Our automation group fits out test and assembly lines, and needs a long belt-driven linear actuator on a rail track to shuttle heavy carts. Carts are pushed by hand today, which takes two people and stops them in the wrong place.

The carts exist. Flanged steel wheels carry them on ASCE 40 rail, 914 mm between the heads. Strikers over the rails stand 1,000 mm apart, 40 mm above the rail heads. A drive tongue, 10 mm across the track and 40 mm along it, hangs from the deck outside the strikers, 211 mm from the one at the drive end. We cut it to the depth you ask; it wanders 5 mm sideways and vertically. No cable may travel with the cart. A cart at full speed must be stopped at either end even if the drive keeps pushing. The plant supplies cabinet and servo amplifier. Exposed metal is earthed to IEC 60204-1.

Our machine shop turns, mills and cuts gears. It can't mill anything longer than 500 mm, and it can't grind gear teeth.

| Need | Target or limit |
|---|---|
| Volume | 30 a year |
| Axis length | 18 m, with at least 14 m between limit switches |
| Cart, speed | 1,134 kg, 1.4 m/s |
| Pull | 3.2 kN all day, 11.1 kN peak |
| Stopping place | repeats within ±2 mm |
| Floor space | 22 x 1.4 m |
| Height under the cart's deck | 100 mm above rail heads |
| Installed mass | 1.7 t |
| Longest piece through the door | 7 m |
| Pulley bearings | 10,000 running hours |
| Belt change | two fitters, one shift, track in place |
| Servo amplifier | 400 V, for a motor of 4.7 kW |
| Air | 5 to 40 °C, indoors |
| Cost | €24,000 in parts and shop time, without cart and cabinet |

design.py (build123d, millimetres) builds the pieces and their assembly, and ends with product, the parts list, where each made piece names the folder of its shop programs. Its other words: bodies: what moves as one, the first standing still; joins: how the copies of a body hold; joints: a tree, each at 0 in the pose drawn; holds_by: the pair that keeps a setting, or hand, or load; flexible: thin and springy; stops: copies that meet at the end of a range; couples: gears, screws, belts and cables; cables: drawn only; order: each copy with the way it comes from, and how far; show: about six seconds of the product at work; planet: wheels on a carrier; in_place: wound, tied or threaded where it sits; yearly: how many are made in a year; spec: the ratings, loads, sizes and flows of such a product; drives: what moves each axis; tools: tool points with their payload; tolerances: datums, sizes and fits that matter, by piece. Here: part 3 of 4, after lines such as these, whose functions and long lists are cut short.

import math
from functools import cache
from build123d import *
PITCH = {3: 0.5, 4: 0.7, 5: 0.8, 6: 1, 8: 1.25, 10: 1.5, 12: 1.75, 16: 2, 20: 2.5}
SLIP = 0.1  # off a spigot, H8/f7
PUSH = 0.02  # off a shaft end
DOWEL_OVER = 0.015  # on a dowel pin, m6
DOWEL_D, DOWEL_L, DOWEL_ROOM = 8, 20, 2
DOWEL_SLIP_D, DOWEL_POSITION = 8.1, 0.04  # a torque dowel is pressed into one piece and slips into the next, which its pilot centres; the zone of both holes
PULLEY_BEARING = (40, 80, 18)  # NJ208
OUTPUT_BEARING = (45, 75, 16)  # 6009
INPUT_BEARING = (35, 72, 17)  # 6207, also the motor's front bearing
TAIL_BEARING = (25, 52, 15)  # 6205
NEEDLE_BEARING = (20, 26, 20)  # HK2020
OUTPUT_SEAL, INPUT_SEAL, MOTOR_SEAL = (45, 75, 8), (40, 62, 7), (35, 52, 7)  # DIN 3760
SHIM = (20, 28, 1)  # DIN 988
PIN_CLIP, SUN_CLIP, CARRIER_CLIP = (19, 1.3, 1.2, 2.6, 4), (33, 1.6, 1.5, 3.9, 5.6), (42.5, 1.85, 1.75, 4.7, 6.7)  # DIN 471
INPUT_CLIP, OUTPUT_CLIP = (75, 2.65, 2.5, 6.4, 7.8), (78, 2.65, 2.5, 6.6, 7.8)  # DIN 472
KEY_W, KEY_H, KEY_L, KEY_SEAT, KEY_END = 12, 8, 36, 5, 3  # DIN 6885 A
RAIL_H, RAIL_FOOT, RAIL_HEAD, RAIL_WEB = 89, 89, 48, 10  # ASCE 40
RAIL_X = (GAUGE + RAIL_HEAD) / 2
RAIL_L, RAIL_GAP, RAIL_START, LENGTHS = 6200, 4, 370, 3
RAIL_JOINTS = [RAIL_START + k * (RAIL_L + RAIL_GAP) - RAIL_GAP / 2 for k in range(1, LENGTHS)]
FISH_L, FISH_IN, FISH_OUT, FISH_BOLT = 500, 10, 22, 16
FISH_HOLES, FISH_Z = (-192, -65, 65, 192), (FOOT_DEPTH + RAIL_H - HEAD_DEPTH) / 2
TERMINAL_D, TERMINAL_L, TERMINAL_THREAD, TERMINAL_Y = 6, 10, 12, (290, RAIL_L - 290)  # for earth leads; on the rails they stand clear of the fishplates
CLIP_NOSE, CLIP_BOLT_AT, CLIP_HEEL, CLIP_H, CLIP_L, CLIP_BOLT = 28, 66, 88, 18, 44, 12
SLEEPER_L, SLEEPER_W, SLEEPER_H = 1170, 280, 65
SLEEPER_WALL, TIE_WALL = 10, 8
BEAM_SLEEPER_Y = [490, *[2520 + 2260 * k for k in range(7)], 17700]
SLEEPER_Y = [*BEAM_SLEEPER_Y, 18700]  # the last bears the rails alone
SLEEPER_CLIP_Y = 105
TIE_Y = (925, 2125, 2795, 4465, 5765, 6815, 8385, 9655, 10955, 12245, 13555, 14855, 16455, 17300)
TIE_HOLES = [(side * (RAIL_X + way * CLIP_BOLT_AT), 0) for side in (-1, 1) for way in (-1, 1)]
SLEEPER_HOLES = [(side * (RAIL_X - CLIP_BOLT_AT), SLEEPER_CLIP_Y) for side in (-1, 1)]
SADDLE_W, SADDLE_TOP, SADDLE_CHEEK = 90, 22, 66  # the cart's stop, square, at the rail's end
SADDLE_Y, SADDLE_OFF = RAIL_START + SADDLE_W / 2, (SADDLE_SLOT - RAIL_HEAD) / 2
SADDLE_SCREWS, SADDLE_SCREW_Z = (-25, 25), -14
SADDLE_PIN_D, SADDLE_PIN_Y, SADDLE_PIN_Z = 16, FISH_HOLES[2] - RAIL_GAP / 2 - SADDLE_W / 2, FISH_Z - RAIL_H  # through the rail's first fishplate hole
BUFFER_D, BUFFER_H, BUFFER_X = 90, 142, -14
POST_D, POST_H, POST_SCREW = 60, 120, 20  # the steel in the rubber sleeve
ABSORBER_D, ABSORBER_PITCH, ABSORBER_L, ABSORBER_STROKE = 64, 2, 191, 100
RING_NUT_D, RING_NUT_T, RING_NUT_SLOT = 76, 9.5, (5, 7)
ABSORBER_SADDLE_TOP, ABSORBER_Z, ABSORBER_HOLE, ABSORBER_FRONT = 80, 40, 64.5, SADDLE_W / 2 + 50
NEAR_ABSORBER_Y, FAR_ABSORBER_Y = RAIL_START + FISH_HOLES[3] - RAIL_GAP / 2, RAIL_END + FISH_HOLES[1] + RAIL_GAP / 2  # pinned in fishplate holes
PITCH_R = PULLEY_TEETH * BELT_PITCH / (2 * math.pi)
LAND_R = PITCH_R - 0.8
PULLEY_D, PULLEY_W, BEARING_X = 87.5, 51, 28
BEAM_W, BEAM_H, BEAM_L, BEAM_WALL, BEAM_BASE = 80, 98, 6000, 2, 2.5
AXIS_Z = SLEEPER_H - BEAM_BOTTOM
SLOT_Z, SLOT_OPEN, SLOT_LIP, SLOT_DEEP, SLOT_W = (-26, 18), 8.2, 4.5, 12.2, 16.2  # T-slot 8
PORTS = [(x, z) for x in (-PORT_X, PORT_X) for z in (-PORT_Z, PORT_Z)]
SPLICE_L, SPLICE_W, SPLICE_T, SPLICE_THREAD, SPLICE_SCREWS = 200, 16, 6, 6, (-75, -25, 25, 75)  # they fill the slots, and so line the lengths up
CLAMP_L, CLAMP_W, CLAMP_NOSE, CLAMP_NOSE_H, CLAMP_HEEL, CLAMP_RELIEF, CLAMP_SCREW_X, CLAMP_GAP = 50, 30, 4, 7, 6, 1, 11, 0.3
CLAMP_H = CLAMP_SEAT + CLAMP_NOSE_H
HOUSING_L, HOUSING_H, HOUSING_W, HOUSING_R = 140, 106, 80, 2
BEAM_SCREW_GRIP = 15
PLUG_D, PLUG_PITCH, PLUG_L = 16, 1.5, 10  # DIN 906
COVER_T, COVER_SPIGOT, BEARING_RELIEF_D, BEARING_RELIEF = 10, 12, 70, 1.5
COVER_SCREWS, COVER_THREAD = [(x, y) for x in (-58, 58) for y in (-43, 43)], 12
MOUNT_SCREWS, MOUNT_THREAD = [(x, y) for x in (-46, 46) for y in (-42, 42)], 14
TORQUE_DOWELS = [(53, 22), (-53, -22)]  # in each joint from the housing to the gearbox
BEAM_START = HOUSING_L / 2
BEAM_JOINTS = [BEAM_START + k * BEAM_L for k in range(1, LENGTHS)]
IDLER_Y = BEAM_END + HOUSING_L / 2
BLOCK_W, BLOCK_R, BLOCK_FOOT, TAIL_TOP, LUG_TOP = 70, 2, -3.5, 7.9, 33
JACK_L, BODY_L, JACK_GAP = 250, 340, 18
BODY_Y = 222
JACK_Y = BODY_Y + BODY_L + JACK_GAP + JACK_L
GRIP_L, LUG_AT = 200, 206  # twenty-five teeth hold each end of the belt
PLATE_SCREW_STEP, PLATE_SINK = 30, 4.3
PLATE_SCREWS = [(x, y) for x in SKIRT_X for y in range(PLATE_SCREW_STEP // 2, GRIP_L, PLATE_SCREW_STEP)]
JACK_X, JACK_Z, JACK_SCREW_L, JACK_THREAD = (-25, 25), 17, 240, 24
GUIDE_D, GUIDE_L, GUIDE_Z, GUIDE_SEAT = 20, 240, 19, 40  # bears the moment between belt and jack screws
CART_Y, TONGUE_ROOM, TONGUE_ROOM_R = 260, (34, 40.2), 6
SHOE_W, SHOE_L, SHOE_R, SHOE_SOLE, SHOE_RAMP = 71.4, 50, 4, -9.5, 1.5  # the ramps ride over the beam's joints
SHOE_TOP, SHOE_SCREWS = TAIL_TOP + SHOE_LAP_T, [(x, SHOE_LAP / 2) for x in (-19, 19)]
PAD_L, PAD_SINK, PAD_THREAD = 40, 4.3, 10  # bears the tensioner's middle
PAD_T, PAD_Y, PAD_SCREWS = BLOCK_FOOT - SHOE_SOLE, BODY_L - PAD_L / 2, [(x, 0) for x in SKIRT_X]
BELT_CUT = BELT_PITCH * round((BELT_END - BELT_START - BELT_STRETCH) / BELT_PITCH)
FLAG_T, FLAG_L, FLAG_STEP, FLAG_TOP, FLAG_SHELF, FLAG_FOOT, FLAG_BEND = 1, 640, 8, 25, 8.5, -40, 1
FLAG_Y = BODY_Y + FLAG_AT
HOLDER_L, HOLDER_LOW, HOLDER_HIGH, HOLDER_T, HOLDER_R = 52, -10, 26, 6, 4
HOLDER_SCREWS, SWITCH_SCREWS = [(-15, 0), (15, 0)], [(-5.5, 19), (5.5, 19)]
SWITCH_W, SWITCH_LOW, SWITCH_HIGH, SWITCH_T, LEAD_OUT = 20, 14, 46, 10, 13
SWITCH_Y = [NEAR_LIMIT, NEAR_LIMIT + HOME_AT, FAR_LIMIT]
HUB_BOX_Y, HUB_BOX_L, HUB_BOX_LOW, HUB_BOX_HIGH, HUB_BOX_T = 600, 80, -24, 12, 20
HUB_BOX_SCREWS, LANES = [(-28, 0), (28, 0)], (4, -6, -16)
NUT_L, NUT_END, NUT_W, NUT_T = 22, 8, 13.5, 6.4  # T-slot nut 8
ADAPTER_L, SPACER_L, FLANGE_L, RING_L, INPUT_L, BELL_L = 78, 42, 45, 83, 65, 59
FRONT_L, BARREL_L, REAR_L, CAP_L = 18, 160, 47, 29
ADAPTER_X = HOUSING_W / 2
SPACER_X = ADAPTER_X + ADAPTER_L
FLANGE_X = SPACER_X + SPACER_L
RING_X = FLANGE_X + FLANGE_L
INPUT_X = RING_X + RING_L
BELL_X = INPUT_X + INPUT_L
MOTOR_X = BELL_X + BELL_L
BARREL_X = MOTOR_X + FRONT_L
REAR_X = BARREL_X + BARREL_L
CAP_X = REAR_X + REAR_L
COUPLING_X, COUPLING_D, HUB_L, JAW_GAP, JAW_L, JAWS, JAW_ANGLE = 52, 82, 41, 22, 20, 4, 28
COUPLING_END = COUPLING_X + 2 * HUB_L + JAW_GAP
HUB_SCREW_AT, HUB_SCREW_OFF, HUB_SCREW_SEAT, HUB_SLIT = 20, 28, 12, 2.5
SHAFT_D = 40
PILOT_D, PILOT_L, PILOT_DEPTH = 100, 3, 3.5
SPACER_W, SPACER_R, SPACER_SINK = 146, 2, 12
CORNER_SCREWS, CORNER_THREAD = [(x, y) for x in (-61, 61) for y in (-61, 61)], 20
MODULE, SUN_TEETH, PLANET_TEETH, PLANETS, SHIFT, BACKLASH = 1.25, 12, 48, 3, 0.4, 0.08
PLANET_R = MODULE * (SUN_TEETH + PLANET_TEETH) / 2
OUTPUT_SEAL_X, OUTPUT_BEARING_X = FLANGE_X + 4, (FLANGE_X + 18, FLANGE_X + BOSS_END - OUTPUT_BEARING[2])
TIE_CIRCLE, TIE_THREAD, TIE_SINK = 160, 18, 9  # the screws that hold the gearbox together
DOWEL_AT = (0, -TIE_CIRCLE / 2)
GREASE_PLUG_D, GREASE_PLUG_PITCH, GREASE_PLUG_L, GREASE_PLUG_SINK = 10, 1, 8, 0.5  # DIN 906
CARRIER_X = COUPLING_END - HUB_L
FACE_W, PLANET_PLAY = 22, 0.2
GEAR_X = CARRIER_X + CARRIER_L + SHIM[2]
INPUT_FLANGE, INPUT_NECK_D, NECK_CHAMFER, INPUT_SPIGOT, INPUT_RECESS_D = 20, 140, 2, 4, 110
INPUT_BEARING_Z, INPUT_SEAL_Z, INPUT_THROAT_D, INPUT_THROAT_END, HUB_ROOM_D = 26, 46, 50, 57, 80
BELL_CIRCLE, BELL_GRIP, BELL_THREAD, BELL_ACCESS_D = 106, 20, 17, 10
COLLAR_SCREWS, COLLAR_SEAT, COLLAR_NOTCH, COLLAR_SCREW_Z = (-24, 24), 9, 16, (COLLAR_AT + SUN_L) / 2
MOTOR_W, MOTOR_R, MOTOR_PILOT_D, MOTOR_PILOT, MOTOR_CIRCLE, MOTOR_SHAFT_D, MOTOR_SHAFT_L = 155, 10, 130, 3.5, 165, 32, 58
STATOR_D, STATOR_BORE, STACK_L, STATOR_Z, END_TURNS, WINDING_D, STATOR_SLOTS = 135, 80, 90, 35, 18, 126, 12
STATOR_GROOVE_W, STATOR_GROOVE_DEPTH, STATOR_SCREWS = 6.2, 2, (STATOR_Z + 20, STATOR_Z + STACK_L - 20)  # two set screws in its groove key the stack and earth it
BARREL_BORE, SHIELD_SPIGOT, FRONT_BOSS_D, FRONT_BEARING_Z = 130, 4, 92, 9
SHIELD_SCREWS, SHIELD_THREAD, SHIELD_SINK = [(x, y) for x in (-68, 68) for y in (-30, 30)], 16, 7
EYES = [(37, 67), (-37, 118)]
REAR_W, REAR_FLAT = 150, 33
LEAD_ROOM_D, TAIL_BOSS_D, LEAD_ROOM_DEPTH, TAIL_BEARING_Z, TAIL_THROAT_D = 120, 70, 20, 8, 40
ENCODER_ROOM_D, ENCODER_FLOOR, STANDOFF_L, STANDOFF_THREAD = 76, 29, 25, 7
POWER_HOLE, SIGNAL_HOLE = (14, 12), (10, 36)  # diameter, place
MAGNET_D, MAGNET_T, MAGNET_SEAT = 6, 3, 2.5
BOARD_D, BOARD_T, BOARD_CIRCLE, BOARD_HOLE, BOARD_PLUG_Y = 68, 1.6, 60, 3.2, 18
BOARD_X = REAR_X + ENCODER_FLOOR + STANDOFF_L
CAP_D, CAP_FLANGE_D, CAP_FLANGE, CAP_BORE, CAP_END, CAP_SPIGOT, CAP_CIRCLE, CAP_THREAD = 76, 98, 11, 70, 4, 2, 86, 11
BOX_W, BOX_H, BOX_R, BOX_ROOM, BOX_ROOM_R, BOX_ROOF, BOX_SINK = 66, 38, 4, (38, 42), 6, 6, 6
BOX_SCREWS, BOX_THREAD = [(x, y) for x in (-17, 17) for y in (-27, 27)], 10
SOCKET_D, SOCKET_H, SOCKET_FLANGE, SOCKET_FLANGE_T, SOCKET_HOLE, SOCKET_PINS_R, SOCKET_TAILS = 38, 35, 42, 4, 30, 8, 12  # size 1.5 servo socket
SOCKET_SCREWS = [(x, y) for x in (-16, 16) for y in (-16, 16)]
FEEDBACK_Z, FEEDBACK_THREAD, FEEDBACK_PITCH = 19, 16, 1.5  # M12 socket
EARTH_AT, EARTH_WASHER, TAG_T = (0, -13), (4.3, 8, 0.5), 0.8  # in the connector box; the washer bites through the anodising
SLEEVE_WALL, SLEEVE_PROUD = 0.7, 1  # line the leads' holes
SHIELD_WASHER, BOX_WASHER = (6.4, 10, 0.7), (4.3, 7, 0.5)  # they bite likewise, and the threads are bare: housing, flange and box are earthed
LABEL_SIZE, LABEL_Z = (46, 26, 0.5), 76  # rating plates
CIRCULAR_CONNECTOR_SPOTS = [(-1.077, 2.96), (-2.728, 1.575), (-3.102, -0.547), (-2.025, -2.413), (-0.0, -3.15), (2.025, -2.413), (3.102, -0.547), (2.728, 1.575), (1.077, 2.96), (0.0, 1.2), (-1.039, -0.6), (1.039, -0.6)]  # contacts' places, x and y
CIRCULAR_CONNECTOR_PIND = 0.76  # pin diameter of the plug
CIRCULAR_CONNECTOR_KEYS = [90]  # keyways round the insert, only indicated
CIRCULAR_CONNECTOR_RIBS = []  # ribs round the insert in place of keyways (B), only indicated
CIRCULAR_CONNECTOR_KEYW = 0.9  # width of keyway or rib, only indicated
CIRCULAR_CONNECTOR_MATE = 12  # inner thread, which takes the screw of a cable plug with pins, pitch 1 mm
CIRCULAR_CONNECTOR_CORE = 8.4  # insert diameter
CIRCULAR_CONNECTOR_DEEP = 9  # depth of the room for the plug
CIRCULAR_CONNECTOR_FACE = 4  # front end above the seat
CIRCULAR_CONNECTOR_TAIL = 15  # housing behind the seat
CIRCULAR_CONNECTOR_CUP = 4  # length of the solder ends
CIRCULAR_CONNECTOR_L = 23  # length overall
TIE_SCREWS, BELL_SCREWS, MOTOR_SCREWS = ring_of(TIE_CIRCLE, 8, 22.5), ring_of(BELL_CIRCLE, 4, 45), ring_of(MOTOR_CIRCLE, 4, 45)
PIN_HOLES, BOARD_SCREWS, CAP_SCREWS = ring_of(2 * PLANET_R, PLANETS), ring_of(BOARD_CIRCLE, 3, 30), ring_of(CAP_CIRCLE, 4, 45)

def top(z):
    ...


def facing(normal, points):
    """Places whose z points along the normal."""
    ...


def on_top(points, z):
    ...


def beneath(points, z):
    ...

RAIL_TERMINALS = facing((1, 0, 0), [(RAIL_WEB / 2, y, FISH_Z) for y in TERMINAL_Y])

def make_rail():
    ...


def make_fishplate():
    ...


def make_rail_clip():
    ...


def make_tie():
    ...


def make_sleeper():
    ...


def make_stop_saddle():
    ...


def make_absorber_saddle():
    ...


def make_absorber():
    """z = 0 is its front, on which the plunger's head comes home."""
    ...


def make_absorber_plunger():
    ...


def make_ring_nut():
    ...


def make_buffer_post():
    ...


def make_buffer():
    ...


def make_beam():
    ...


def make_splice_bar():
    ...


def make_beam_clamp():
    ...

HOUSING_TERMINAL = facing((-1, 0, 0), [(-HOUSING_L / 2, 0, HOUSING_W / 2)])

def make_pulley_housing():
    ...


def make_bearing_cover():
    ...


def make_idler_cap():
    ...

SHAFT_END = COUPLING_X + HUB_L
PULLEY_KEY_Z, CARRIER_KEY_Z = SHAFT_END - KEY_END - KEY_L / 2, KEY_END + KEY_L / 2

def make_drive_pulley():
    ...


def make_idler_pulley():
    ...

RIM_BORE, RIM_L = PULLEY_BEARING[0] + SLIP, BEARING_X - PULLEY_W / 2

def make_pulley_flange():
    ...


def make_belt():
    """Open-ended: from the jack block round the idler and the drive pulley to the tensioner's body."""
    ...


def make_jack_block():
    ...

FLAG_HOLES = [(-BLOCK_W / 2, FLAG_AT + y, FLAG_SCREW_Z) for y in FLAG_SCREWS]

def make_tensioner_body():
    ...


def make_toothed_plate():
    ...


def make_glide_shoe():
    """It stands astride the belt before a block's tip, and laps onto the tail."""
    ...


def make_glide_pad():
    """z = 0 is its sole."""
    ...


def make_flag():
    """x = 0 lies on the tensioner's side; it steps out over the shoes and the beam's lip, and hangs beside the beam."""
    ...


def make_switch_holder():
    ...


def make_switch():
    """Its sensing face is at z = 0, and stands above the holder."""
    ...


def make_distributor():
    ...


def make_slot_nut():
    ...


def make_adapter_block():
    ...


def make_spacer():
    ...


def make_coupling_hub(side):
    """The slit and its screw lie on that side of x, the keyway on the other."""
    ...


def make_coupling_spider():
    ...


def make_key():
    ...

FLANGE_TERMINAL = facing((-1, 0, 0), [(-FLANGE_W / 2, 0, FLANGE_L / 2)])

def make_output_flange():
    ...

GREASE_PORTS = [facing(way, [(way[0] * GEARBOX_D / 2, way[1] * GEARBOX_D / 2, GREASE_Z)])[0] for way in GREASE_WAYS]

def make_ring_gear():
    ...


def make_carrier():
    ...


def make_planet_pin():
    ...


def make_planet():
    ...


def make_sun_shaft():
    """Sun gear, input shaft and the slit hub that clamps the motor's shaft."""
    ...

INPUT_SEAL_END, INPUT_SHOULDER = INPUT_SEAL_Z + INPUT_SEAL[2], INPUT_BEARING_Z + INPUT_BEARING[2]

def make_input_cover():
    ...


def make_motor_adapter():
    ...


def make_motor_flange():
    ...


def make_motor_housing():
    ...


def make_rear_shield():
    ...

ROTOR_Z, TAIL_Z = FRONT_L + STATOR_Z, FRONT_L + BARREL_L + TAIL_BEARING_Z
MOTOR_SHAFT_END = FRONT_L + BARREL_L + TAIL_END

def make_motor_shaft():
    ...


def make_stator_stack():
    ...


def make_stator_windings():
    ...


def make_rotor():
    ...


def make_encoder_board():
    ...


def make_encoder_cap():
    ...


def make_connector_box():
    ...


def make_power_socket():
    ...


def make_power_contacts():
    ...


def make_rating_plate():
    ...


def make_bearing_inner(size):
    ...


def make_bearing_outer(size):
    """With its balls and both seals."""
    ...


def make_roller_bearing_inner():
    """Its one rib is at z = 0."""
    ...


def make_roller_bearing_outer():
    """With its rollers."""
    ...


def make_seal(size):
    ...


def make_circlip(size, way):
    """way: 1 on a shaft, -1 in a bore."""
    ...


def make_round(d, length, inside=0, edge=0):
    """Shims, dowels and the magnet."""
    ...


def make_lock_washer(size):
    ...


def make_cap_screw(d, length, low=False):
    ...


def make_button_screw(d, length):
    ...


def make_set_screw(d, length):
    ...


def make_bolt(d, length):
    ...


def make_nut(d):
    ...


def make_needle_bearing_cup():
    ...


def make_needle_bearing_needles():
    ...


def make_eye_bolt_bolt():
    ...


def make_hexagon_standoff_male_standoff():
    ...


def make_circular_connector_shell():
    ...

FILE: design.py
def make_circular_connector_insert():
    with BuildPart() as insert:
        with Locations((0, 0, -CIRCULAR_CONNECTOR_TAIL)):
            Cylinder(CIRCULAR_CONNECTOR_MATE / 2 - 0.03, CIRCULAR_CONNECTOR_TAIL + CIRCULAR_CONNECTOR_FACE - CIRCULAR_CONNECTOR_DEEP, align=(Align.CENTER, Align.CENTER, Align.MIN))
            Cylinder(CIRCULAR_CONNECTOR_CORE / 2, CIRCULAR_CONNECTOR_TAIL + CIRCULAR_CONNECTOR_FACE - 0.5, align=(Align.CENTER, Align.CENTER, Align.MIN))
        for turn in CIRCULAR_CONNECTOR_KEYS:  # keyways of the coding
            with Locations(Location((0, 0, CIRCULAR_CONNECTOR_FACE), (0, 0, turn)) * Location((CIRCULAR_CONNECTOR_CORE / 2, 0, 0))):
                Box(0.7, CIRCULAR_CONNECTOR_KEYW, 2 * CIRCULAR_CONNECTOR_DEEP, mode=Mode.SUBTRACT)
        for turn in CIRCULAR_CONNECTOR_RIBS:  # coding B has a rib instead, so that no A plug enters
            with Locations(Location((0, 0, CIRCULAR_CONNECTOR_FACE - 0.5 - CIRCULAR_CONNECTOR_DEEP / 2), (0, 0, turn)) * Location((CIRCULAR_CONNECTOR_CORE / 2, 0, 0))):
                Box(1.2, CIRCULAR_CONNECTOR_KEYW, CIRCULAR_CONNECTOR_DEEP)
        with Locations(*CIRCULAR_CONNECTOR_SPOTS):
            Cylinder(CIRCULAR_CONNECTOR_PIND / 2 + 0.23, 3 * CIRCULAR_CONNECTOR_L, mode=Mode.SUBTRACT)
    return insert.part


def make_circular_connector_contacts():
    with BuildPart() as contacts:
        with BuildSketch(Plane.XY.offset(-CIRCULAR_CONNECTOR_TAIL - CIRCULAR_CONNECTOR_CUP)):
            with Locations(*CIRCULAR_CONNECTOR_SPOTS):
                Circle(CIRCULAR_CONNECTOR_PIND / 2 + 0.2)
        extrude(amount=CIRCULAR_CONNECTOR_L - 0.8)
        for z, depth in ((CIRCULAR_CONNECTOR_FACE - 0.8, -CIRCULAR_CONNECTOR_DEEP), (-CIRCULAR_CONNECTOR_TAIL - CIRCULAR_CONNECTOR_CUP, CIRCULAR_CONNECTOR_CUP - 0.8)):  # for the plug's pins, and for the solder
            with BuildSketch(Plane.XY.offset(z)):
                with Locations(*CIRCULAR_CONNECTOR_SPOTS):
                    Circle(CIRCULAR_CONNECTOR_PIND / 2 + 0.02)
            extrude(amount=depth, mode=Mode.SUBTRACT)
    return contacts.part


def make_earth_tag():
    with BuildPart() as tag:
        with BuildSketch():
            Circle(4)
            Rectangle(10, 4, align=(Align.MIN, Align.CENTER))
            Circle(2.15, mode=Mode.SUBTRACT)
        extrude(amount=TAG_T)
    return tag.part


def make_lead_sleeve(hole, room):
    """z = 0 lies on the rear shield."""
    with BuildPart() as sleeve:
        with BuildSketch(top(SLEEVE_PROUD)):
            Circle((hole - SLIP) / 2)
            Circle(hole / 2 - SLEEVE_WALL, mode=Mode.SUBTRACT)
        extrude(amount=(room - REAR_W) / 2 - 2 * SLEEVE_PROUD)
    return sleeve.part


# ---- Places
def axial(x, turn=0):
    """On the drive's axis, z toward the motor."""
    return Location(Plane((x, 0, AXIS_Z), (0, 1, 0), (1, 0, 0))) * Rot(0, 0, turn)


def reversed_at(x):
    return axial(x) * Rot(0, 180, 0)


def idler(x):
    return Pos(0, IDLER_Y, 0) * axial(x, 180)


def beam_side(side, y, z=SLOT_Z[0], out=0):
    """On a side of the beam: z outward, y up."""
    return Location(Plane((side * (BEAM_W / 2 + out), y, AXIS_Z + z), (0, side, 0), (side, 0, 0)))


def planet_at(k, x):
    return axial(x, 360 * k / PLANETS) * Pos(PLANET_R, 0, 0)


ENDS = (axial, idler)
LAND_Z = AXIS_Z + LAND_R
BODY, JACK = BLOCKS = Pos(0, BODY_Y, LAND_Z), Pos(0, JACK_Y, LAND_Z) * Rot(0, 0, 180)
PAD, FLAG = BODY * Pos(0, PAD_Y, SHOE_SOLE), Pos(-BLOCK_W / 2, FLAG_Y, LAND_Z)
SADDLE, *ABSORBER_SADDLES = [Pos(side * RAIL_X - SADDLE_OFF, y, SLEEPER_H + RAIL_H) for side, y in ((1, SADDLE_Y), (1, NEAR_ABSORBER_Y), (-1, NEAR_ABSORBER_Y), (-1, FAR_ABSORBER_Y), (1, FAR_ABSORBER_Y))]
SADDLE_PINS = [SADDLE * Pos(0, SADDLE_PIN_Y, 0), *ABSORBER_SADDLES]
ABSORBER_WAYS = (1, 1, -1, -1)
ABSORBERS = [p * Pos(0, 0, ABSORBER_Z) * Rot(-90 * way, 0, 0) for p, way in zip(ABSORBER_SADDLES, ABSORBER_WAYS)]
POST = SADDLE * Pos(BUFFER_X, 0, SADDLE_TOP)
BOX = Pos(REAR_X + REAR_L / 2, 0, AXIS_Z + REAR_W / 2)
FEEDBACK = BOX * Pos(0, BOX_W / 2, FEEDBACK_Z) * Rot(-90, 0, 0)
CLIPS = [Pos(side * RAIL_X, y, SLEEPER_H) * Rot(0, 0, 90 - 90 * side * way) for y in TIE_Y for side in (-1, 1) for way in (-1, 1)]
CLIPS += [Pos(side * RAIL_X, y + SLEEPER_CLIP_Y, SLEEPER_H) * Rot(0, 0, 90 + 90 * side) for y in SLEEPER_Y for side in (-1, 1)]
CLIP_WALLS = [TIE_WALL] * len(TIE_Y) * len(TIE_HOLES) + [SLEEPER_WALL] * len(SLEEPER_Y) * len(SLEEPER_HOLES)
FISH = [Pos(side * RAIL_X, y, SLEEPER_H) for y in RAIL_JOINTS for side in (-1, 1)]
CLAMPS = [Pos(side * BEAM_W / 2, y, SLEEPER_H) * Rot(0, 0, 90 - 90 * side) for side in (-1, 1) for y in BEAM_SLEEPER_Y]
SPLICES = [beam_side(side, y, z, -SLOT_LIP) for side in (-1, 1) for y in BEAM_JOINTS for z in SLOT_Z]
HOLDERS = [beam_side(-1, y) for y in SWITCH_Y]
DISTRIBUTOR = beam_side(-1, HUB_BOX_Y)
SLOT_SCREWS = [h * Pos(x, y, 0) * Rot(0, 0, 180 * (x < 0)) for h in HOLDERS for x, y in HOLDER_SCREWS] + [DISTRIBUTOR * Pos(x, y, 0) for x, y in HUB_BOX_SCREWS]
PULLEY_SIDES = [end(way * PULLEY_W / 2) * Rot(0, 90 - 90 * way, 0) for end in ENDS for way in (-1, 1)]
PULLEY_BEARINGS = [p * Pos(0, 0, RIM_L) for p in PULLEY_SIDES]
INPUT_BEARINGS = [axial(INPUT_X + INPUT_BEARING_Z), axial(MOTOR_X + FRONT_BEARING_Z)]
SHIELD_SEATS = [axial(MOTOR_X) * p for p in beneath(SHIELD_SCREWS, SHIELD_SINK) + on_top(SHIELD_SCREWS, 2 * FRONT_L + BARREL_L - SHIELD_SINK)]
BOX_SEATS = [BOX * p for p in on_top(BOX_SCREWS, BOX_H - BOX_SINK)]
HOUSING_PORTS = [(z, HOUSING_W / 2 + x) for x, z in PORTS]
TERMINALS = [axial(FLANGE_X) * FLANGE_TERMINAL[0], *[end(-ADAPTER_X) * HOUSING_TERMINAL[0] for end in ENDS]]
TERMINALS += [Pos(side * RAIL_X, RAIL_START + k * (RAIL_L + RAIL_GAP), SLEEPER_H) * p for k in range(LENGTHS) for side in (-1, 1) for p in RAIL_TERMINALS]

if __name__ == "__main__":
    rail, fishplate, rail_clip, tie, sleeper = make_rail(), make_fishplate(), make_rail_clip(), make_tie(), make_sleeper()

    absorber_saddle, absorber, plunger, ring_nut = make_absorber_saddle(), make_absorber(), make_absorber_plunger(), make_ring_nut()
    beam, splice_bar, beam_clamp, glide_shoe = make_beam(), make_splice_bar(), make_beam_clamp(), make_glide_shoe()
    pulley_flange, roller_inner, roller_outer = make_pulley_flange(), make_roller_bearing_inner(), make_roller_bearing_outer()
    housing, bearing_cover, toothed_plate, planet, planet_pin = make_pulley_housing(), make_bearing_cover(), make_toothed_plate(), make_planet(), make_planet_pin()
    holder, switch, slot_nut, key, rating_plate = make_switch_holder(), make_switch(), make_slot_nut(), make_key(), make_rating_plate()
    inner, outer, circlip, plain, washer = cache(make_bearing_inner), cache(make_bearing_outer), cache(make_circlip), cache(make_round), cache(make_lock_washer)
    cap, button, grub, bolt, nut = cache(make_cap_screw), cache(make_button_screw), cache(make_set_screw), cache(make_bolt), cache(make_nut)
    needle_cup, needles, standoff, eye_bolt = make_needle_bearing_cup(), make_needle_bearing_needles(), make_hexagon_standoff_male_standoff(), make_eye_bolt_bolt()
    dowel = plain(DOWEL_D + DOWEL_OVER, DOWEL_L, edge=0.8)
    assembly = Compound(children=[
        *[Pos(0, y, SLEEPER_H) * sleeper for y in SLEEPER_Y],  # Sleeper
        *[Pos(0, y, SLEEPER_H) * tie for y in TIE_Y],  # Tie
        *[Pos(side * RAIL_X, RAIL_START + k * (RAIL_L + RAIL_GAP), SLEEPER_H) * rail for k in range(LENGTHS) for side in (-1, 1)],  # Rail
        *[p * Rot(0, 0, turn) * fishplate for turn in (0, 180) for p in FISH],  # Fishplate
        *[p * q * bolt(FISH_BOLT, 65) for p in FISH for q in facing((1, 0, 0), [(FISH_OUT, y, FISH_Z) for y in FISH_HOLES])],  # Fish bolt
        *[p * q * nut(FISH_BOLT) for p in FISH for q in facing((-1, 0, 0), [(-FISH_OUT, y, FISH_Z) for y in FISH_HOLES])],  # Fish nut
        *[p * rail_clip for p in CLIPS],  # Rail clip
        *[p * Pos(CLIP_BOLT_AT, 0, CLIP_H) * bolt(CLIP_BOLT, 45) for p in CLIPS],  # Clip bolt
        *[p * Pos(CLIP_BOLT_AT, 0, -wall) * Rot(180, 0, 0) * nut(CLIP_BOLT) for p, wall in zip(CLIPS, CLIP_WALLS)],  # Clip nut
        SADDLE * make_stop_saddle(),  # Stop saddle-1
        *[p * absorber_saddle for p in ABSORBER_SADDLES],  # Absorber saddle
        *[p * Pos(-SADDLE_W / 2, 0, SADDLE_PIN_Z) * Rot(0, 90, 0) * plain(SADDLE_PIN_D + DOWEL_OVER, SADDLE_W, edge=1.6) for p in SADDLE_PINS],  # Saddle pin
        *[p * q * grub(10, 20) for p in (SADDLE, *ABSORBER_SADDLES) for q in facing((-1, 0, 0), [(SADDLE_OFF - RAIL_HEAD / 2 - 20, y, SADDLE_SCREW_Z) for y in SADDLE_SCREWS])],  # Saddle screw
        *[p * Pos(0, 0, ABSORBER_FRONT) * absorber for p in ABSORBERS],  # Absorber
        *[p * Pos(0, 0, ABSORBER_FRONT) * plunger for p in ABSORBERS],  # Absorber plunger
        *[p * Pos(0, 0, z) * ring_nut for p in ABSORBERS for z in (SADDLE_W / 2, -SADDLE_W / 2 - RING_NUT_T)],  # Absorber nut
        POST * make_buffer_post(),  # Buffer post-1
        POST * Pos(0, 0, POST_H) * cap(POST_SCREW, 140),  # Post screw-1
        POST * make_buffer(),  # Buffer-1
        *[Location(Plane((0, BEAM_START + k * BEAM_L, AXIS_Z), (-1, 0, 0), (0, 1, 0))) * beam for k in range(LENGTHS)],  # Beam
        *[p * splice_bar for p in SPLICES],  # Splice bar
        *[p * Pos(x, 0, 8 + SLOT_LIP - SLOT_DEEP) * grub(SPLICE_THREAD, 8) for p in SPLICES for x in SPLICE_SCREWS],  # Splice screw
        *[p * Rot(90, 0, 0) * beam_clamp for p in CLAMPS],  # Beam clamp
        *[p * Pos(CLAMP_SCREW_X, 0, CLAMP_H) * cap(10, 40) for p in CLAMPS],  # Clamp screw
        *[end(-ADAPTER_X) * housing for end in ENDS],  # Pulley housing
        *[end(-ADAPTER_X) * p * cap(8, 35) for end in ENDS for p in facing((-1, 0, 0), [(HOUSING_L / 2 - BEAM_SCREW_GRIP, y, z) for y, z in HOUSING_PORTS])],  # Beam screw
        *[end(-ADAPTER_X) * p * grub(PLUG_D, PLUG_L) for end in ENDS for p in facing((-1, 0, 0), [(-HOUSING_L / 2, y, z) for y, z in HOUSING_PORTS])],  # Housing plug
        *[end(-ADAPTER_X - COVER_T) * bearing_cover for end in ENDS],  # Bearing cover
        *[end(-ADAPTER_X - COVER_T) * p * button(6, 20) for end in ENDS for p in beneath(COVER_SCREWS, 0)],  # Cover screw
        idler(ADAPTER_X) * make_idler_cap(),  # Idler cap-1
        *[idler(ADAPTER_X) * p * button(8, 20) for p in on_top(MOUNT_SCREWS, COVER_T)],  # Idler cap screw
        axial(0) * make_drive_pulley(),  # Drive pulley-1
        idler(0) * make_idler_pulley(),  # Idler pulley-1
        *[p * pulley_flange for p in PULLEY_SIDES],  # Pulley flange
        *[p * roller_inner for p in PULLEY_BEARINGS],  # Pulley bearing inner
        *[p * roller_outer for p in PULLEY_BEARINGS],  # Pulley bearing outer
        axial(0) * make_belt(),  # Belt-1
        JACK * make_jack_block(),  # Jack block-1
        BODY * make_tensioner_body(),  # Tensioner body-1
        *[p * toothed_plate for p in BLOCKS],  # Toothed plate
        *[p * q * cap(5, 12, True) for p in BLOCKS for q in on_top(PLATE_SCREWS, TAIL_TOP - PLATE_SINK)],  # Plate screw
        *[JACK * p * cap(8, JACK_SCREW_L) for p in facing((0, -1, 0), [(x, LUG_AT, JACK_Z) for x in JACK_X])],  # Jack screw
        *[JACK * Pos(x, JACK_L + JACK_GAP, JACK_Z) * Rot(90, 0, 0) * nut(8) for x in JACK_X],  # Lock nut
        BODY * Pos(0, BODY_L - GUIDE_SEAT, GUIDE_Z) * Rot(-90, 0, 0) * plain(GUIDE_D - PUSH, GUIDE_L, edge=1.6),  # Guide pin-1
        BODY * glide_shoe,  # Glide shoe-1
        JACK * glide_shoe,  # Far shoe-1
        PAD * make_glide_pad(),  # Glide pad-1
        *[p * cap(5, 10, True) for p in [b * q for b in BLOCKS for q in on_top(SHOE_SCREWS, SHOE_TOP)] + [PAD * q for q in beneath(PAD_SCREWS, PAD_SINK)]],  # Glide screw
        FLAG * make_flag(),  # Flag-1
        *[BODY * Pos(-FLAG_T, 0, 0) * p * button(4, 6) for p in facing((-1, 0, 0), FLAG_HOLES)],  # Flag screw
        *[p * holder for p in HOLDERS],  # Switch holder
        *[p * Pos(0, 0, HOLDER_T) * switch for p in HOLDERS],  # Switch
        *[p * q * cap(3, 14) for p in HOLDERS for q in on_top(SWITCH_SCREWS, HOLDER_T + SWITCH_T)],  # Switch screw
        DISTRIBUTOR * make_distributor(),  # Distributor-1
        *[p * Pos(0, 0, -SLOT_LIP) * slot_nut for p in SLOT_SCREWS],  # Slot nut
        *[p * Pos(0, 0, HOLDER_T) * cap(5, 16, True) for p in SLOT_SCREWS],  # Slot screw
        axial(ADAPTER_X) * make_adapter_block(),  # Adapter block-1
        axial(SPACER_X) * make_spacer(),  # Spacer-1
        *[axial(x - DOWEL_L / 2) * Pos(*at) * dowel for x in (ADAPTER_X, SPACER_X, FLANGE_X) for at in TORQUE_DOWELS],  # Torque dowel
        *[axial(SPACER_X) * p * cap(8, 120) for p in on_top(MOUNT_SCREWS, SPACER_L - SPACER_SINK)],  # Adapter screw
        *[axial(SPACER_X) * p * cap(8, 60) for p in beneath(CORNER_SCREWS, 0)],  # Corner screw
        axial(COUPLING_X) * make_coupling_hub(1),  # Pulley hub-1
        reversed_at(COUPLING_END) * make_coupling_hub(-1),  # Gearbox hub-1
        axial(SHAFT_END) * make_coupling_spider(),  # Coupling spider-1
        *[Pos(x, HUB_SCREW_OFF, AXIS_Z + HUB_SCREW_SEAT) * cap(10, 35) for x in (COUPLING_X + HUB_SCREW_AT, COUPLING_END - HUB_SCREW_AT)],  # Hub screw
        *[Pos(x, KEY_SEAT - SHAFT_D / 2, AXIS_Z) * Rot(90, 0, 0) * key for x in (PULLEY_KEY_Z, CARRIER_X + CARRIER_KEY_Z)],  # Key
        axial(FLANGE_X) * make_output_flange(),  # Output flange-1
        axial(OUTPUT_SEAL_X) * make_seal(OUTPUT_SEAL),  # Output seal-1
        *[axial(x) * inner(OUTPUT_BEARING) for x in OUTPUT_BEARING_X],  # Output bearing inner
        *[axial(x) * outer(OUTPUT_BEARING) for x in OUTPUT_BEARING_X],  # Output bearing outer
        *[axial(x) * circlip(OUTPUT_CLIP, -1) for x in (OUTPUT_BEARING_X[0] + OUTPUT_BEARING[2], OUTPUT_BEARING_X[1] - OUTPUT_CLIP[2])],  # Output circlip
        axial(CARRIER_X) * make_carrier(),  # Carrier-1
        axial(OUTPUT_BEARING_X[0] - CARRIER_CLIP[2]) * circlip(CARRIER_CLIP, 1),  # Carrier circlip-1
        *[planet_at(k, GEAR_X - SHIM[2]) * planet_pin for k in range(PLANETS)],  # Planet pin
        *[planet_at(k, x) * plain(SHIM[1], SHIM[2], SHIM[0] + 0.1) for x in (GEAR_X - SHIM[2], GEAR_X + FACE_W) for k in range(PLANETS)],  # Thrust washer
        *[planet_at(k, GEAR_X + PLANET_PLAY / 2) * Rot(0, 0, 180 / PLANET_TEETH) * planet for k in range(PLANETS)],  # Planet
        *[planet_at(k, GEAR_X + (FACE_W - NEEDLE_BEARING[2]) / 2) * needle_cup for k in range(PLANETS)],  # Needle cup
        *[planet_at(k, GEAR_X + (FACE_W - NEEDLE_BEARING[2]) / 2) * needles for k in range(PLANETS)],  # Needles
        *[planet_at(k, GEAR_X + FACE_W + SHIM[2]) * circlip(PIN_CLIP, 1) for k in range(PLANETS)],  # Pin circlip
        axial(RING_X) * make_ring_gear(),  # Ring gear-1
        axial(RING_X - DOWEL_L / 2) * Pos(*DOWEL_AT) * dowel,  # Ring dowel-1
        *[axial(RING_X) * p * Pos(0, 0, -GREASE_PLUG_SINK) * grub(GREASE_PLUG_D, GREASE_PLUG_L) for p in GREASE_PORTS],  # Grease plug
        axial(GEAR_X) * make_sun_shaft(),  # Sun shaft-1
        axial(INPUT_X + INPUT_BEARING_Z - SUN_CLIP[2]) * circlip(SUN_CLIP, 1),  # Sun circlip-1
        *[axial(GEAR_X) * p * cap(8, 25) for p in facing((1, 0, 0), [(COLLAR_SEAT, y, COLLAR_SCREW_Z) for y in COLLAR_SCREWS])],  # Collar screw
        axial(INPUT_X) * make_input_cover(),  # Input cover-1
        *[p * inner(INPUT_BEARING) for p in INPUT_BEARINGS],  # Input bearing inner
        *[p * outer(INPUT_BEARING) for p in INPUT_BEARINGS],  # Input bearing outer
        axial(INPUT_X + INPUT_BEARING_Z - INPUT_CLIP[2]) * circlip(INPUT_CLIP, -1),  # Input circlip-1
        reversed_at(INPUT_X + INPUT_SEAL_END) * make_seal(INPUT_SEAL),  # Input seal-1
        *[axial(INPUT_X) * p * cap(8, 110) for p in on_top(TIE_SCREWS, INPUT_FLANGE - TIE_SINK)],  # Gearbox screw
        axial(BELL_X) * make_motor_adapter(),  # Motor adapter-1
        *[axial(BELL_X) * p * cap(8, 35) for p in on_top(BELL_SCREWS, BELL_GRIP)],  # Motor adapter screw
        axial(MOTOR_X) * make_motor_flange(),  # Motor flange-1
        *[axial(MOTOR_X) * p * cap(10, 35) for p in on_top(MOTOR_SCREWS, FRONT_L)],  # Motor screw
        axial(MOTOR_X - 1) * make_seal(MOTOR_SEAL),  # Motor seal-1
        axial(BARREL_X) * make_motor_housing(),  # Motor housing-1
        axial(BARREL_X + STATOR_Z) * make_stator_stack(),  # Stator-1
        axial(BARREL_X + STATOR_Z) * make_stator_windings(),  # Windings-1
        *[axial(BARREL_X) * p * grub(6, 12) for p in facing((0, -1, 0), [(0, STATOR_GROOVE_DEPTH - STATOR_D / 2 - 12, z) for z in STATOR_SCREWS])],  # Stator screw
        axial(BARREL_X + STATOR_Z) * make_rotor(),  # Rotor-1
        axial(MOTOR_X) * make_motor_shaft(),  # Motor shaft-1
        axial(MOTOR_X + TAIL_Z) * inner(TAIL_BEARING),  # Tail bearing inner-1
        axial(MOTOR_X + TAIL_Z) * outer(TAIL_BEARING),  # Tail bearing outer-1
        axial(REAR_X) * make_rear_shield(),  # Rear shield-1
        *[p * washer(SHIELD_WASHER) for p in SHIELD_SEATS],  # Shield washer
        *[p * Pos(0, 0, SHIELD_WASHER[2]) * cap(6, 25) for p in SHIELD_SEATS],  # Shield screw
        axial(MOTOR_X + MOTOR_SHAFT_END - MAGNET_SEAT) * plain(MAGNET_D, MAGNET_T, edge=0.2),  # Encoder magnet-1
        *[axial(REAR_X) * p * standoff for p in on_top(BOARD_SCREWS, ENCODER_FLOOR)],  # Standoff
        reversed_at(BOARD_X + BOARD_T) * make_encoder_board(),  # Encoder board-1
        *[axial(BOARD_X) * p * cap(3, 6) for p in on_top(BOARD_SCREWS, BOARD_T)],  # Board screw
        axial(CAP_X) * make_encoder_cap(),  # Encoder cap-1
        *[axial(CAP_X) * p * cap(4, 20) for p in on_top(CAP_SCREWS, CAP_FLANGE)],  # Cap screw
        BOX * make_connector_box(),  # Connector box-1
        *[p * washer(BOX_WASHER) for p in BOX_SEATS],  # Box washer
        *[p * Pos(0, 0, BOX_WASHER[2]) * cap(4, 40) for p in BOX_SEATS],  # Box screw
        BOX * Pos(POWER_HOLE[1] - REAR_L / 2, 0, 0) * make_lead_sleeve(POWER_HOLE[0], LEAD_ROOM_D),  # Power sleeve-1
        BOX * Pos(SIGNAL_HOLE[1] - REAR_L / 2, 0, 0) * make_lead_sleeve(SIGNAL_HOLE[0], ENCODER_ROOM_D),  # Signal sleeve-1
        BOX * Pos(*EARTH_AT) * washer(EARTH_WASHER),  # Earth washer-1
        BOX * Pos(*EARTH_AT, EARTH_WASHER[2]) * make_earth_tag(),  # Earth tag-1
        BOX * Pos(*EARTH_AT, EARTH_WASHER[2] + TAG_T) * cap(4, 8),  # Earth screw-1
        BOX * Pos(0, 0, BOX_H) * make_power_socket(),  # Power socket-1
        BOX * Pos(0, 0, BOX_H) * make_power_contacts(),  # Power contacts-1
        *[BOX * p * cap(4, 10) for p in on_top(SOCKET_SCREWS, BOX_H + SOCKET_FLANGE_T)],  # Socket screw
        FEEDBACK * make_circular_connector_shell(),  # Feedback socket-1
        FEEDBACK * make_circular_connector_insert(),  # Feedback insert-1
        FEEDBACK * make_circular_connector_contacts(),  # Feedback contacts-1
        *[Pos(BARREL_X + z, x, AXIS_Z + MOTOR_W / 2) * Rot(0, 0, 90) * eye_bolt for x, z in EYES],  # Eye bolt
        *[Pos(BARREL_X + LABEL_Z, 0, AXIS_Z) * Rot(turn, 0, 0) * Pos(0, 0, MOTOR_W / 2) * rating_plate for turn in (0, 90)],  # Rating plate
        *[p * washer(SHIELD_WASHER) for p in TERMINALS],  # Terminal washer
        *[p * Pos(0, 0, SHIELD_WASHER[2]) * cap(TERMINAL_D, TERMINAL_L) for p in TERMINALS],  # Terminal screw
    ])


# ---- The product
AL, EXTRUDED, STEEL, ALLOY, CASE = "aluminium 6061-T6", "aluminium 6063-T6", "mild steel S235", "alloy steel 42CrMo4", "case-hardening steel 16MnCr5"
ACETAL, NATURAL = "acetal (POM)", "#f4f0e2 plastic"
CLEAR, BLACK, RUST, BRIGHT = "#e4e0d4 anodised", "black anodised", "#7c4220 paint", "#ece8dc zinc"


def made(material, finish, *names):
    return {name: {"folder": name.lower().replace(" ", "_"), "material": material, "finish": finish} for name in names}


def bought(what, material, finish, grams, *threads):
    return {"bought": what, "material": material, "finish": finish, "grams": grams, **({"threads": list(threads)} if threads else {})}


def thread(male, d, start, end, pitch=None):
    ends = [p if isinstance(p, tuple) else (0, 0, p) for p in (start, end)]
    return {"male": male, "d": d, "pitch": pitch or PITCH[d], "from": ends[0], "to": ends[1]}


def bearing(name, kind, size, grams):
    what = f"{kind}, {size[0]} x {size[1]} x {size[2]}"
    return {f"{name} bearing {ring}": bought(what, "bearing steel 100Cr6", "bright steel", round(share * grams)) for ring, share in (("inner", 0.3), ("outer", 0.7))}


def seal(size, rubber, grams):
    return bought("rotary shaft seal {} x {} x {}, type A, {}".format(*size, rubber.lower()), f"rubber {rubber}", "black rubber", grams)


def clip(what, grams):
    return {**bought(what, "spring steel", "blackened steel", grams), "flexible": True}


def each(name, *numbers):
    """Copies 1 to n, or from one number to another."""
    first, last = (1, *numbers)[-2:]
    return [f"{name}-{k}" for k in range(first, last + 1)]


def put(copies, way=None, travel=0):
    return {"put": [copies] if isinstance(copies, str) else copies, **({"from": way, "travel": travel} if way else {})}


def group(name, *steps):
    return {"group": name, "steps": list(steps)}


def rings(name, k=1):
    return [f"{name} bearing inner-{k}", f"{name} bearing outer-{k}"]


def lead(d, colour, *points):
    return {"d": d, "finish": f"{colour} rubber", "through": [["frame", (x, y, AXIS_Z + z), way] for x, y, z, way in points]}


def low_head(length, finish, grams):
    return bought(f"low head socket screw DIN 7984 M5x{length}", "steel", finish, grams, thread(True, 5, -length, 0))


def dowelled(face, pilot, *levels):
    """Holds the torque dowels' holes at these levels in place about the pilot bore or spigot, given as (diameter, z)."""
    return {"general": "ISO 2768-mK", "datums": [(0, PILOT_D / 2 + 2, face), (pilot[0] / 2, 0, pilot[1]), (*TORQUE_DOWELS[0], levels[0])],
            "features": [{"at": (x, y, z), "size": "H7", "position": DOWEL_POSITION} for z in levels for x, y in TORQUE_DOWELS]}


def hinge(name, on, x, y, z=0):
    return {"name": name, "type": "hinge", "on": on, "moves": name, "at": (x, y, AXIS_Z + z), "axis": LEFT}


LEFT, RIGHT, NEAR, FAR, BELOW, ABOVE = (-1, 0, 0), (1, 0, 0), (0, -1, 0), (0, 1, 0), (0, 0, -1), (0, 0, 1)
COUPLING = "backlash-free jaw coupling 82 x 104, steel clamping hubs, bores 40 with keyway, 530 N m"
MOTOR = "frameless servo motor 135 x 90, bore 40, 400 V, 3000 rpm, 15 N m at 11 A, 55 N m peak, with thermistor"
SOCKET = "servo power socket size 1.5, flange mount, 6 pins, 630 V 75 A"
M12_SOCKET = "circular connector M12 A, 12 pins, panel, front mount, 30 V, 1.5 A"
NEEDLES = "drawn cup needle bearing HK2020, 20 x 26 x 20"
ABSORBER = "hydraulic shock absorber M64 x 2, self-compensating, stroke 100, 3400 N m, with its return spring inside"
PLANET_NUMBERS, ABSORBER_NUMBERS = range(1, PLANETS + 1), range(1, len(ABSORBERS) + 1)
SHOES = ["Glide shoe-1", "Far shoe-1"]
N_CLIPS, N_CLAMPS, N_FISH, N_SPLICES, N_PLATE_SCREWS = len(CLIPS), len(BEAM_SLEEPER_Y), len(FISH), len(SPLICES), len(BLOCKS) * len(PLATE_SCREWS)
RATED_TORQUE, EFFICIENCY, MOTOR_RPM = 15, 0.95, 3000
TENSIONER_AT = (0, BODY_Y + CART_Y, AXIS_Z + PITCH_R)
LEAD_X, IN_SLOT, IN_MOUTH, SLOT = -BEAM_W / 2 - LEAD_OUT, -BEAM_W / 2 + (SLOT_LIP + SLOT_DEEP) / 2, -BEAM_W / 2 + 1.8, SLOT_Z[0]
PLUGS_Y, BOX_X, BOX_FLOOR = HUB_BOX_Y + HUB_BOX_L / 2 + 14, REAR_X + REAR_L / 2, REAR_W / 2
WINDING_END, TAILS = BARREL_X + STATOR_Z + STACK_L + END_TURNS, BOX_FLOOR + BOX_H - SOCKET_TAILS
POWER_X, SIGNAL_X, FEEDBACK_END = REAR_X + POWER_HOLE[1], REAR_X + SIGNAL_HOLE[1], BOX_W / 2 - CIRCULAR_CONNECTOR_TAIL - CIRCULAR_CONNECTOR_CUP

product = {
    "name": "Long belt-driven linear actuator on a rail track",
    "yearly": 30,
    "pieces": {
        **made(EXTRUDED, CLEAR, "Beam", "Beam clamp"),  # the beam comes anodised from the extruder, and its sawn ends stay bare
        **made(STEEL, "#a8a498 paint", "Sleeper"),
        **made(STEEL, RUST, "Tie", "Stop saddle", "Absorber saddle", "Buffer post"),
        **made(STEEL, "zinc steel", "Splice bar", "Switch holder"),
        **made(ALLOY, "zinc steel", "Toothed plate"),  # the bar comes quenched and tempered, 28 to 34 HRC
        **made(STEEL, BRIGHT, "Jack block", "Tensioner body"),
        **made("steel DC01", BRIGHT, "Flag"),
        **made(ACETAL, "#d8bb84 plastic", "Glide shoe"),
        **made(ACETAL, NATURAL, "Glide pad"),
        "Far shoe": {"folder": "glide_shoe", "material": ACETAL, "finish": NATURAL},
        **made(STEEL, "blackened steel", "Pulley flange"),
        **made(AL, BLACK, "Motor flange", "Rear shield", "Encoder cap", "Connector box"),
        **made(EXTRUDED, BLACK, "Motor housing"),
        **made(AL, "aluminium", "Pulley housing", "Bearing cover", "Idler cap", "Adapter block", "Spacer", "Output flange", "Input cover", "Motor adapter"),  # bare, so that their screws earth them
        **made("aluminium 5052-H32", "aluminium", "Rating plate"),
        **made(ALLOY, "blackened steel", "Drive pulley", "Idler pulley"),
        **made(ALLOY, "nickel", "Ring gear"),
        **made(ALLOY, "bright steel", "Carrier"),
        **made(CASE, "bright steel", "Planet", "Planet pin", "Sun shaft"),
        **made("stainless steel 303", "stainless steel", "Motor shaft"),
        **made("FR4", "green", "Encoder board"),
        "Rail": bought(f"light rail ASCE 40, {RAIL_L} long, ends drilled and tapped", "rail steel", RUST, 123000,
                       *[thread(False, TERMINAL_D, (RAIL_WEB / 2, y, FISH_Z), (-RAIL_WEB / 2, y, FISH_Z)) for y in TERMINAL_Y]),
        "Fishplate": bought("fishplate for ASCE 40 rail, four holes", "steel", RUST, 2450),
        "Rail clip": bought("forged rail clip for ASCE 40 rail, M12", "steel", RUST, 280),
        "Fish bolt": {"bought": "ISO4017 M16x65", "finish": RUST},
        "Fish nut": {"bought": "ISO4032 M16", "finish": RUST},
        "Clip bolt": {"bought": "ISO4017 M12x45", "finish": RUST},
        "Clip nut": {"bought": "ISO4032 M12", "finish": RUST},
        "Buffer": bought("hollow rubber buffer 90 x 60 x 142", "rubber", "#4c5052 rubber", 590),
        "Absorber": bought(ABSORBER, "steel", "blackened steel", 3290, thread(True, ABSORBER_D, -ABSORBER_L, 0, ABSORBER_PITCH)),
        "Absorber plunger": bought(ABSORBER, "hardened steel", "blackened steel", 800),
        "Absorber nut": bought("slotted ring nut M64 x 2, 76 x 9.5", "steel", "blackened steel", 95, thread(False, ABSORBER_D, 0, RING_NUT_T, ABSORBER_PITCH)),

        "Belt": {**bought(f"high-torque timing belt 8MGT, 8 mm pitch, 50 wide, open, {BELT_CUT} long, hard cast polyurethane with nylon-faced teeth and carbon cords, 65 kN",
                          "TPU", "#f4f0e2 plastic", 8500), "flexible": True},  # TPU stands for cast polyurethane
        **bearing("Pulley", "cylindrical roller bearing NJ208 E, packed with grease", PULLEY_BEARING, 390), **bearing("Output", "ball bearing 6009-2RS", OUTPUT_BEARING, 240),
        **bearing("Input", "ball bearing 6207-2RS", INPUT_BEARING, 290), **bearing("Tail", "ball bearing 6205-2RS", TAIL_BEARING, 130),
        "Needle cup": bought(NEEDLES, "case-hardened sheet steel", "bright steel", 13),
        "Needles": bought(NEEDLES, "bearing steel 100Cr6", "bright steel", 11),
        "Output seal": seal(OUTPUT_SEAL, "NBR", 42), "Input seal": seal(INPUT_SEAL, "FKM", 27), "Motor seal": seal(MOTOR_SEAL, "FKM", 18),
        "Output circlip": clip("bore circlip DIN 472 75 x 2.5, groove 78 x 2.65", 21),
        "Input circlip": clip("bore circlip DIN 472 72 x 2.5, groove 75 x 2.65", 20),
        "Carrier circlip": clip("shaft circlip DIN 471 45 x 1.75, groove 42.5 x 1.85", 7.5),
        "Sun circlip": clip("shaft circlip DIN 471 35 x 1.5, groove 33 x 1.6", 4),
        "Pin circlip": clip("shaft circlip DIN 471 20 x 1.2, groove 19 x 1.3", 1.3),
        "Thrust washer": bought("shim ring 20 x 28 x 1, steel, DIN 988", "spring steel", "bright steel", 2.4),
        "Key": bought("parallel key DIN6885 A 12 x 8 x 36, steel C45", "steel C45", "bright steel", 25),
        "Pulley hub": bought(COUPLING, "steel C45", "blackened steel", 1350, thread(False, 10, (HUB_SCREW_OFF, -HUB_SLIT / 2, HUB_SCREW_AT), (HUB_SCREW_OFF, -HUB_SCREW_OFF, HUB_SCREW_AT))),
        "Gearbox hub": bought(COUPLING, "steel C45", "blackened steel", 1350, thread(False, 10, (-HUB_SCREW_OFF, -HUB_SLIT / 2, HUB_SCREW_AT), (-HUB_SCREW_OFF, -HUB_SCREW_OFF, HUB_SCREW_AT))),
        "Coupling spider": bought(COUPLING, "TPU", "red plastic", 55),
        "Stator": bought(MOTOR, "laminated silicon steel", "steel", 4100),
        "Windings": bought(MOTOR, "copper, potted", "copper", 2800),
        "Rotor": bought(MOTOR, "steel ring with neodymium magnets", "nickel", 2400),
        "Encoder magnet": bought("disc magnet 6 x 3, N35SH, 150 C, magnetised across its diameter", "magnet NdFeB", "nickel", 0.64),
        "Standoff": bought("male-female hexagon standoff M3 x 25 + 6, 5.5 across flats, brass", "brass", "brass", 5.6, thread(True, 3, -0.75, -6), thread(False, 3, STANDOFF_L, STANDOFF_L - 6)),
        "Power socket": bought(SOCKET, "zinc with a nylon insert", "black paint", 150),
        "Power contacts": bought(SOCKET, "brass, silver plated", "silver", 22),
        "Feedback socket": bought(M12_SOCKET, "brass, nickel plated", "nickel", 18, thread(True, FEEDBACK_THREAD, -CIRCULAR_CONNECTOR_TAIL, 0, FEEDBACK_PITCH)),
        "Feedback insert": bought(M12_SOCKET, "pa66", "black plastic", 2),
        "Feedback contacts": bought(M12_SOCKET, "brass, gold plated", "gold", 1.6),
        "Earth tag": bought("ring terminal M4, 2.5 mm2, bare", "copper, tinned", "tin", 0.5),
        "Earth washer": bought("serrated lock washer DIN 6798 A 4.3", "spring steel", "zinc steel", 0.2),
        "Shield washer": bought("serrated safety washer 6.4 x 10 x 0.7", "spring steel", "zinc steel", 0.25),
        "Terminal washer": bought("serrated safety washer 6.4 x 10 x 0.7", "spring steel", "zinc steel", 0.25),
        "Box washer": bought("serrated safety washer 4.3 x 7 x 0.5", "spring steel", "zinc steel", 0.1),
        "Power sleeve": bought("silicone sleeving 14 x 0.7, 17 long", "silicone", "white rubber", 0.6),
        "Signal sleeve": bought("silicone sleeving 10 x 0.7, 39 long", "silicone", "white rubber", 0.9),
        "Eye bolt": bought("eye bolt DIN580 M8, 140 kg, steel C15E, zinc-plated", "forged steel C15E", "zinc steel", 47, thread(True, 8, -13, 0)),
        "Switch": bought("inductive proximity switch 20 x 32 x 10, 24 V DC, PNP, 4 mm, with lead", "PBT-GF30", "dark grey plastic", 20),
        "Distributor": bought("passive sensor distributor with three M8 plugs and an M12 connector as its supply inlet, 24 V 2 A", "PBT-GF30", "dark grey plastic", 90),
        "Slot nut": bought("T-slot nut for profile, slot 8, M5, steel", "mild steel", "zinc steel", 14, thread(False, 5, 1.2, -NUT_T)),
        "Housing plug": bought("screw plug DIN906 M16x1.5, steel, hexagon socket 8", "steel", "blackened steel", 13, thread(True, PLUG_D, -PLUG_L, 0, PLUG_PITCH)),
        "Grease plug": bought("taper screw plug DIN906 M10x1, steel, hexagon socket 5", "steel", "blackened steel", 3.9, thread(True, GREASE_PLUG_D, -GREASE_PLUG_L, 0, GREASE_PLUG_PITCH)),
        "Splice screw": bought("cup point set screw ISO 4029 M6x8", "steel", "blackened steel", 1.2, thread(True, SPLICE_THREAD, -8, 0)),  # bites through the beam's anodising
        "Jack screw": bought("socket cap screw M8 x 240, threaded up to the head, thread rolled after hardening, 10.9, greased", "steel", "zinc steel", 84, thread(True, 8, -JACK_SCREW_L, 0)),
        "Guide pin": bought("hardened and ground shaft 20 g6 x 240", "hardened shaft steel", "bright steel", 590),
        "Plate screw": low_head(12, "zinc steel", 2.6), "Glide screw": low_head(10, "blackened steel", 2.4), "Slot screw": low_head(16, "blackened steel", 3),
        # ISO 4762 screws are 12.9; every screw in a piece that turns or travels is set with thread locker
        **{name: {"bought": size} for name, size in {
            "Saddle pin": "ISO2338 16x90", "Saddle screw": "ISO4026 M10x20", "Post screw": "ISO4762 M20x140", "Torque dowel": "ISO2338 8x20",
            "Clamp screw": "ISO4762 M10x40", "Beam screw": "ISO4762 M8x35", "Cover screw": "ISO7380 M6x20",
            "Idler cap screw": "ISO7380 M8x20", "Flag screw": "ISO7380 M4x6", "Switch screw": "ISO4762 M3x14", "Ring dowel": "ISO2338 8x20",
            "Adapter screw": "ISO4762 M8x120", "Hub screw": "ISO4762 M10x35", "Collar screw": "ISO4762 M8x25", "Motor adapter screw": "ISO4762 M8x35", "Shield screw": "ISO4762 M6x25",
            "Stator screw": "ISO4026 M6x12", "Board screw": "ISO4762 M3x6", "Earth screw": "ISO4762 M4x8"}.items()},
        **{name: {"bought": size, "finish": "blackened steel"} for name, size in {
            "Lock nut": "ISO4032 M8", "Corner screw": "ISO4762 M8x60", "Cap screw": "ISO4762 M4x20", "Box screw": "ISO4762 M4x40", "Socket screw": "ISO4762 M4x10"}.items()},
        **{name: {"bought": size, "finish": "zinc steel"} for name, size in {"Gearbox screw": "ISO4762 M8x110", "Motor screw": "ISO4762 M10x35", "Terminal screw": "ISO4762 M6x10"}.items()},
    },
    "bodies": {  # balls, rollers and needles roll at a speed of their own, but go with the outer ring or the pin
        "frame": ["Sleeper-1"],
        "tensioner": ["Tensioner body-1", "Jack block-1", *each("Toothed plate", 2), *each("Plate screw", N_PLATE_SCREWS), *each("Jack screw", 2), *each("Lock nut", 2), "Guide pin-1",
                      *SHOES, "Glide pad-1", *each("Glide screw", 6), "Flag-1", *each("Flag screw", 2)],
        **{f"absorber {k}": [f"Absorber plunger-{k}"] for k in ABSORBER_NUMBERS},
        "pulley": ["Drive pulley-1", *each("Pulley flange", 2), *each("Pulley bearing inner", 2), *each("Key", 2), "Pulley hub-1", "Gearbox hub-1", "Coupling spider-1", *each("Hub screw", 2), "Carrier-1", "Carrier circlip-1",
                   *each("Output bearing inner", 2), *each("Planet pin", PLANETS), *each("Thrust washer", 2 * PLANETS), *each("Needles", PLANETS), *each("Pin circlip", PLANETS)],
        "idler": ["Idler pulley-1", *each("Pulley flange", 3, 4), *each("Pulley bearing inner", 3, 4)],
        **{f"planet {k}": [f"Planet-{k}", f"Needle cup-{k}"] for k in PLANET_NUMBERS},
        "rotor": ["Motor shaft-1", "Rotor-1", "Encoder magnet-1", "Sun shaft-1", "Sun circlip-1", *each("Collar screw", 2), *each("Input bearing inner", 2), "Tail bearing inner-1"],
    },
    "joins": [
        *[[pin, saddle, "press"] for pin, saddle in zip(each("Saddle pin", len(SADDLE_PINS)), ["Stop saddle-1", *each("Absorber saddle", len(ABSORBERS))])],
        ["Buffer-1", "Buffer post-1", "glue"], ["Guide pin-1", "Tensioner body-1", "glue"],
        # the outer rings of the rolling bearings have a transition fit, and shoulders or circlips locate them
        *[[f"Pulley bearing inner-{k}", "Drive pulley-1" if k < 3 else "Idler pulley-1", "press"] for k in range(1, 5)],
        *[[f"Pulley bearing outer-{2 * k - n}", f"{seat}-{k}", "press"] for k in (1, 2) for n, seat in enumerate(("Pulley housing", "Bearing cover"))],
        *[[f"Output bearing {ring}-{k}", seat, "press"] for k in (1, 2) for ring, seat in (("inner", "Carrier-1"), ("outer", "Output flange-1"))],
        *[[a, b, "press"] for a, b in (*zip(rings("Input"), ("Sun shaft-1", "Input cover-1")), *zip(rings("Input", 2), ("Motor shaft-1", "Motor flange-1")), *zip(rings("Tail"), ("Motor shaft-1", "Rear shield-1")))],
        *[[f"Planet pin-{k}", "Carrier-1", "press"] for k in PLANET_NUMBERS],
        *[[f"Needle cup-{k}", f"Planet-{k}", "press"] for k in PLANET_NUMBERS],
        ["Output seal-1", "Output flange-1", "press"], ["Input seal-1", "Input cover-1", "press"], ["Motor seal-1", "Motor flange-1", "press"],
        ["Ring dowel-1", "Output flange-1", "press"],
        *[[dowel, seat, "press"] for k, seat in enumerate(("Pulley housing-1", "Adapter block-1", "Spacer-1")) for dowel in each("Torque dowel", 2 * k + 1, 2 * k + 2)],
        ["Pulley hub-1", "Drive pulley-1", "clamp"], ["Gearbox hub-1", "Carrier-1", "clamp"], ["Sun shaft-1", "Motor shaft-1", "clamp"],
        ["Stator-1", "Motor housing-1", "glue"], ["Rotor-1", "Motor shaft-1", "glue"], ["Encoder magnet-1", "Motor shaft-1", "glue"],
        ["Feedback insert-1", "Feedback socket-1", "glue"],  # potted in its shell
        ["Power sleeve-1", "Rear shield-1", "glue"], ["Signal sleeve-1", "Rear shield-1", "glue"],
        *[[plate, "Motor housing-1", "glue"] for plate in each("Rating plate", 2)],
    ],
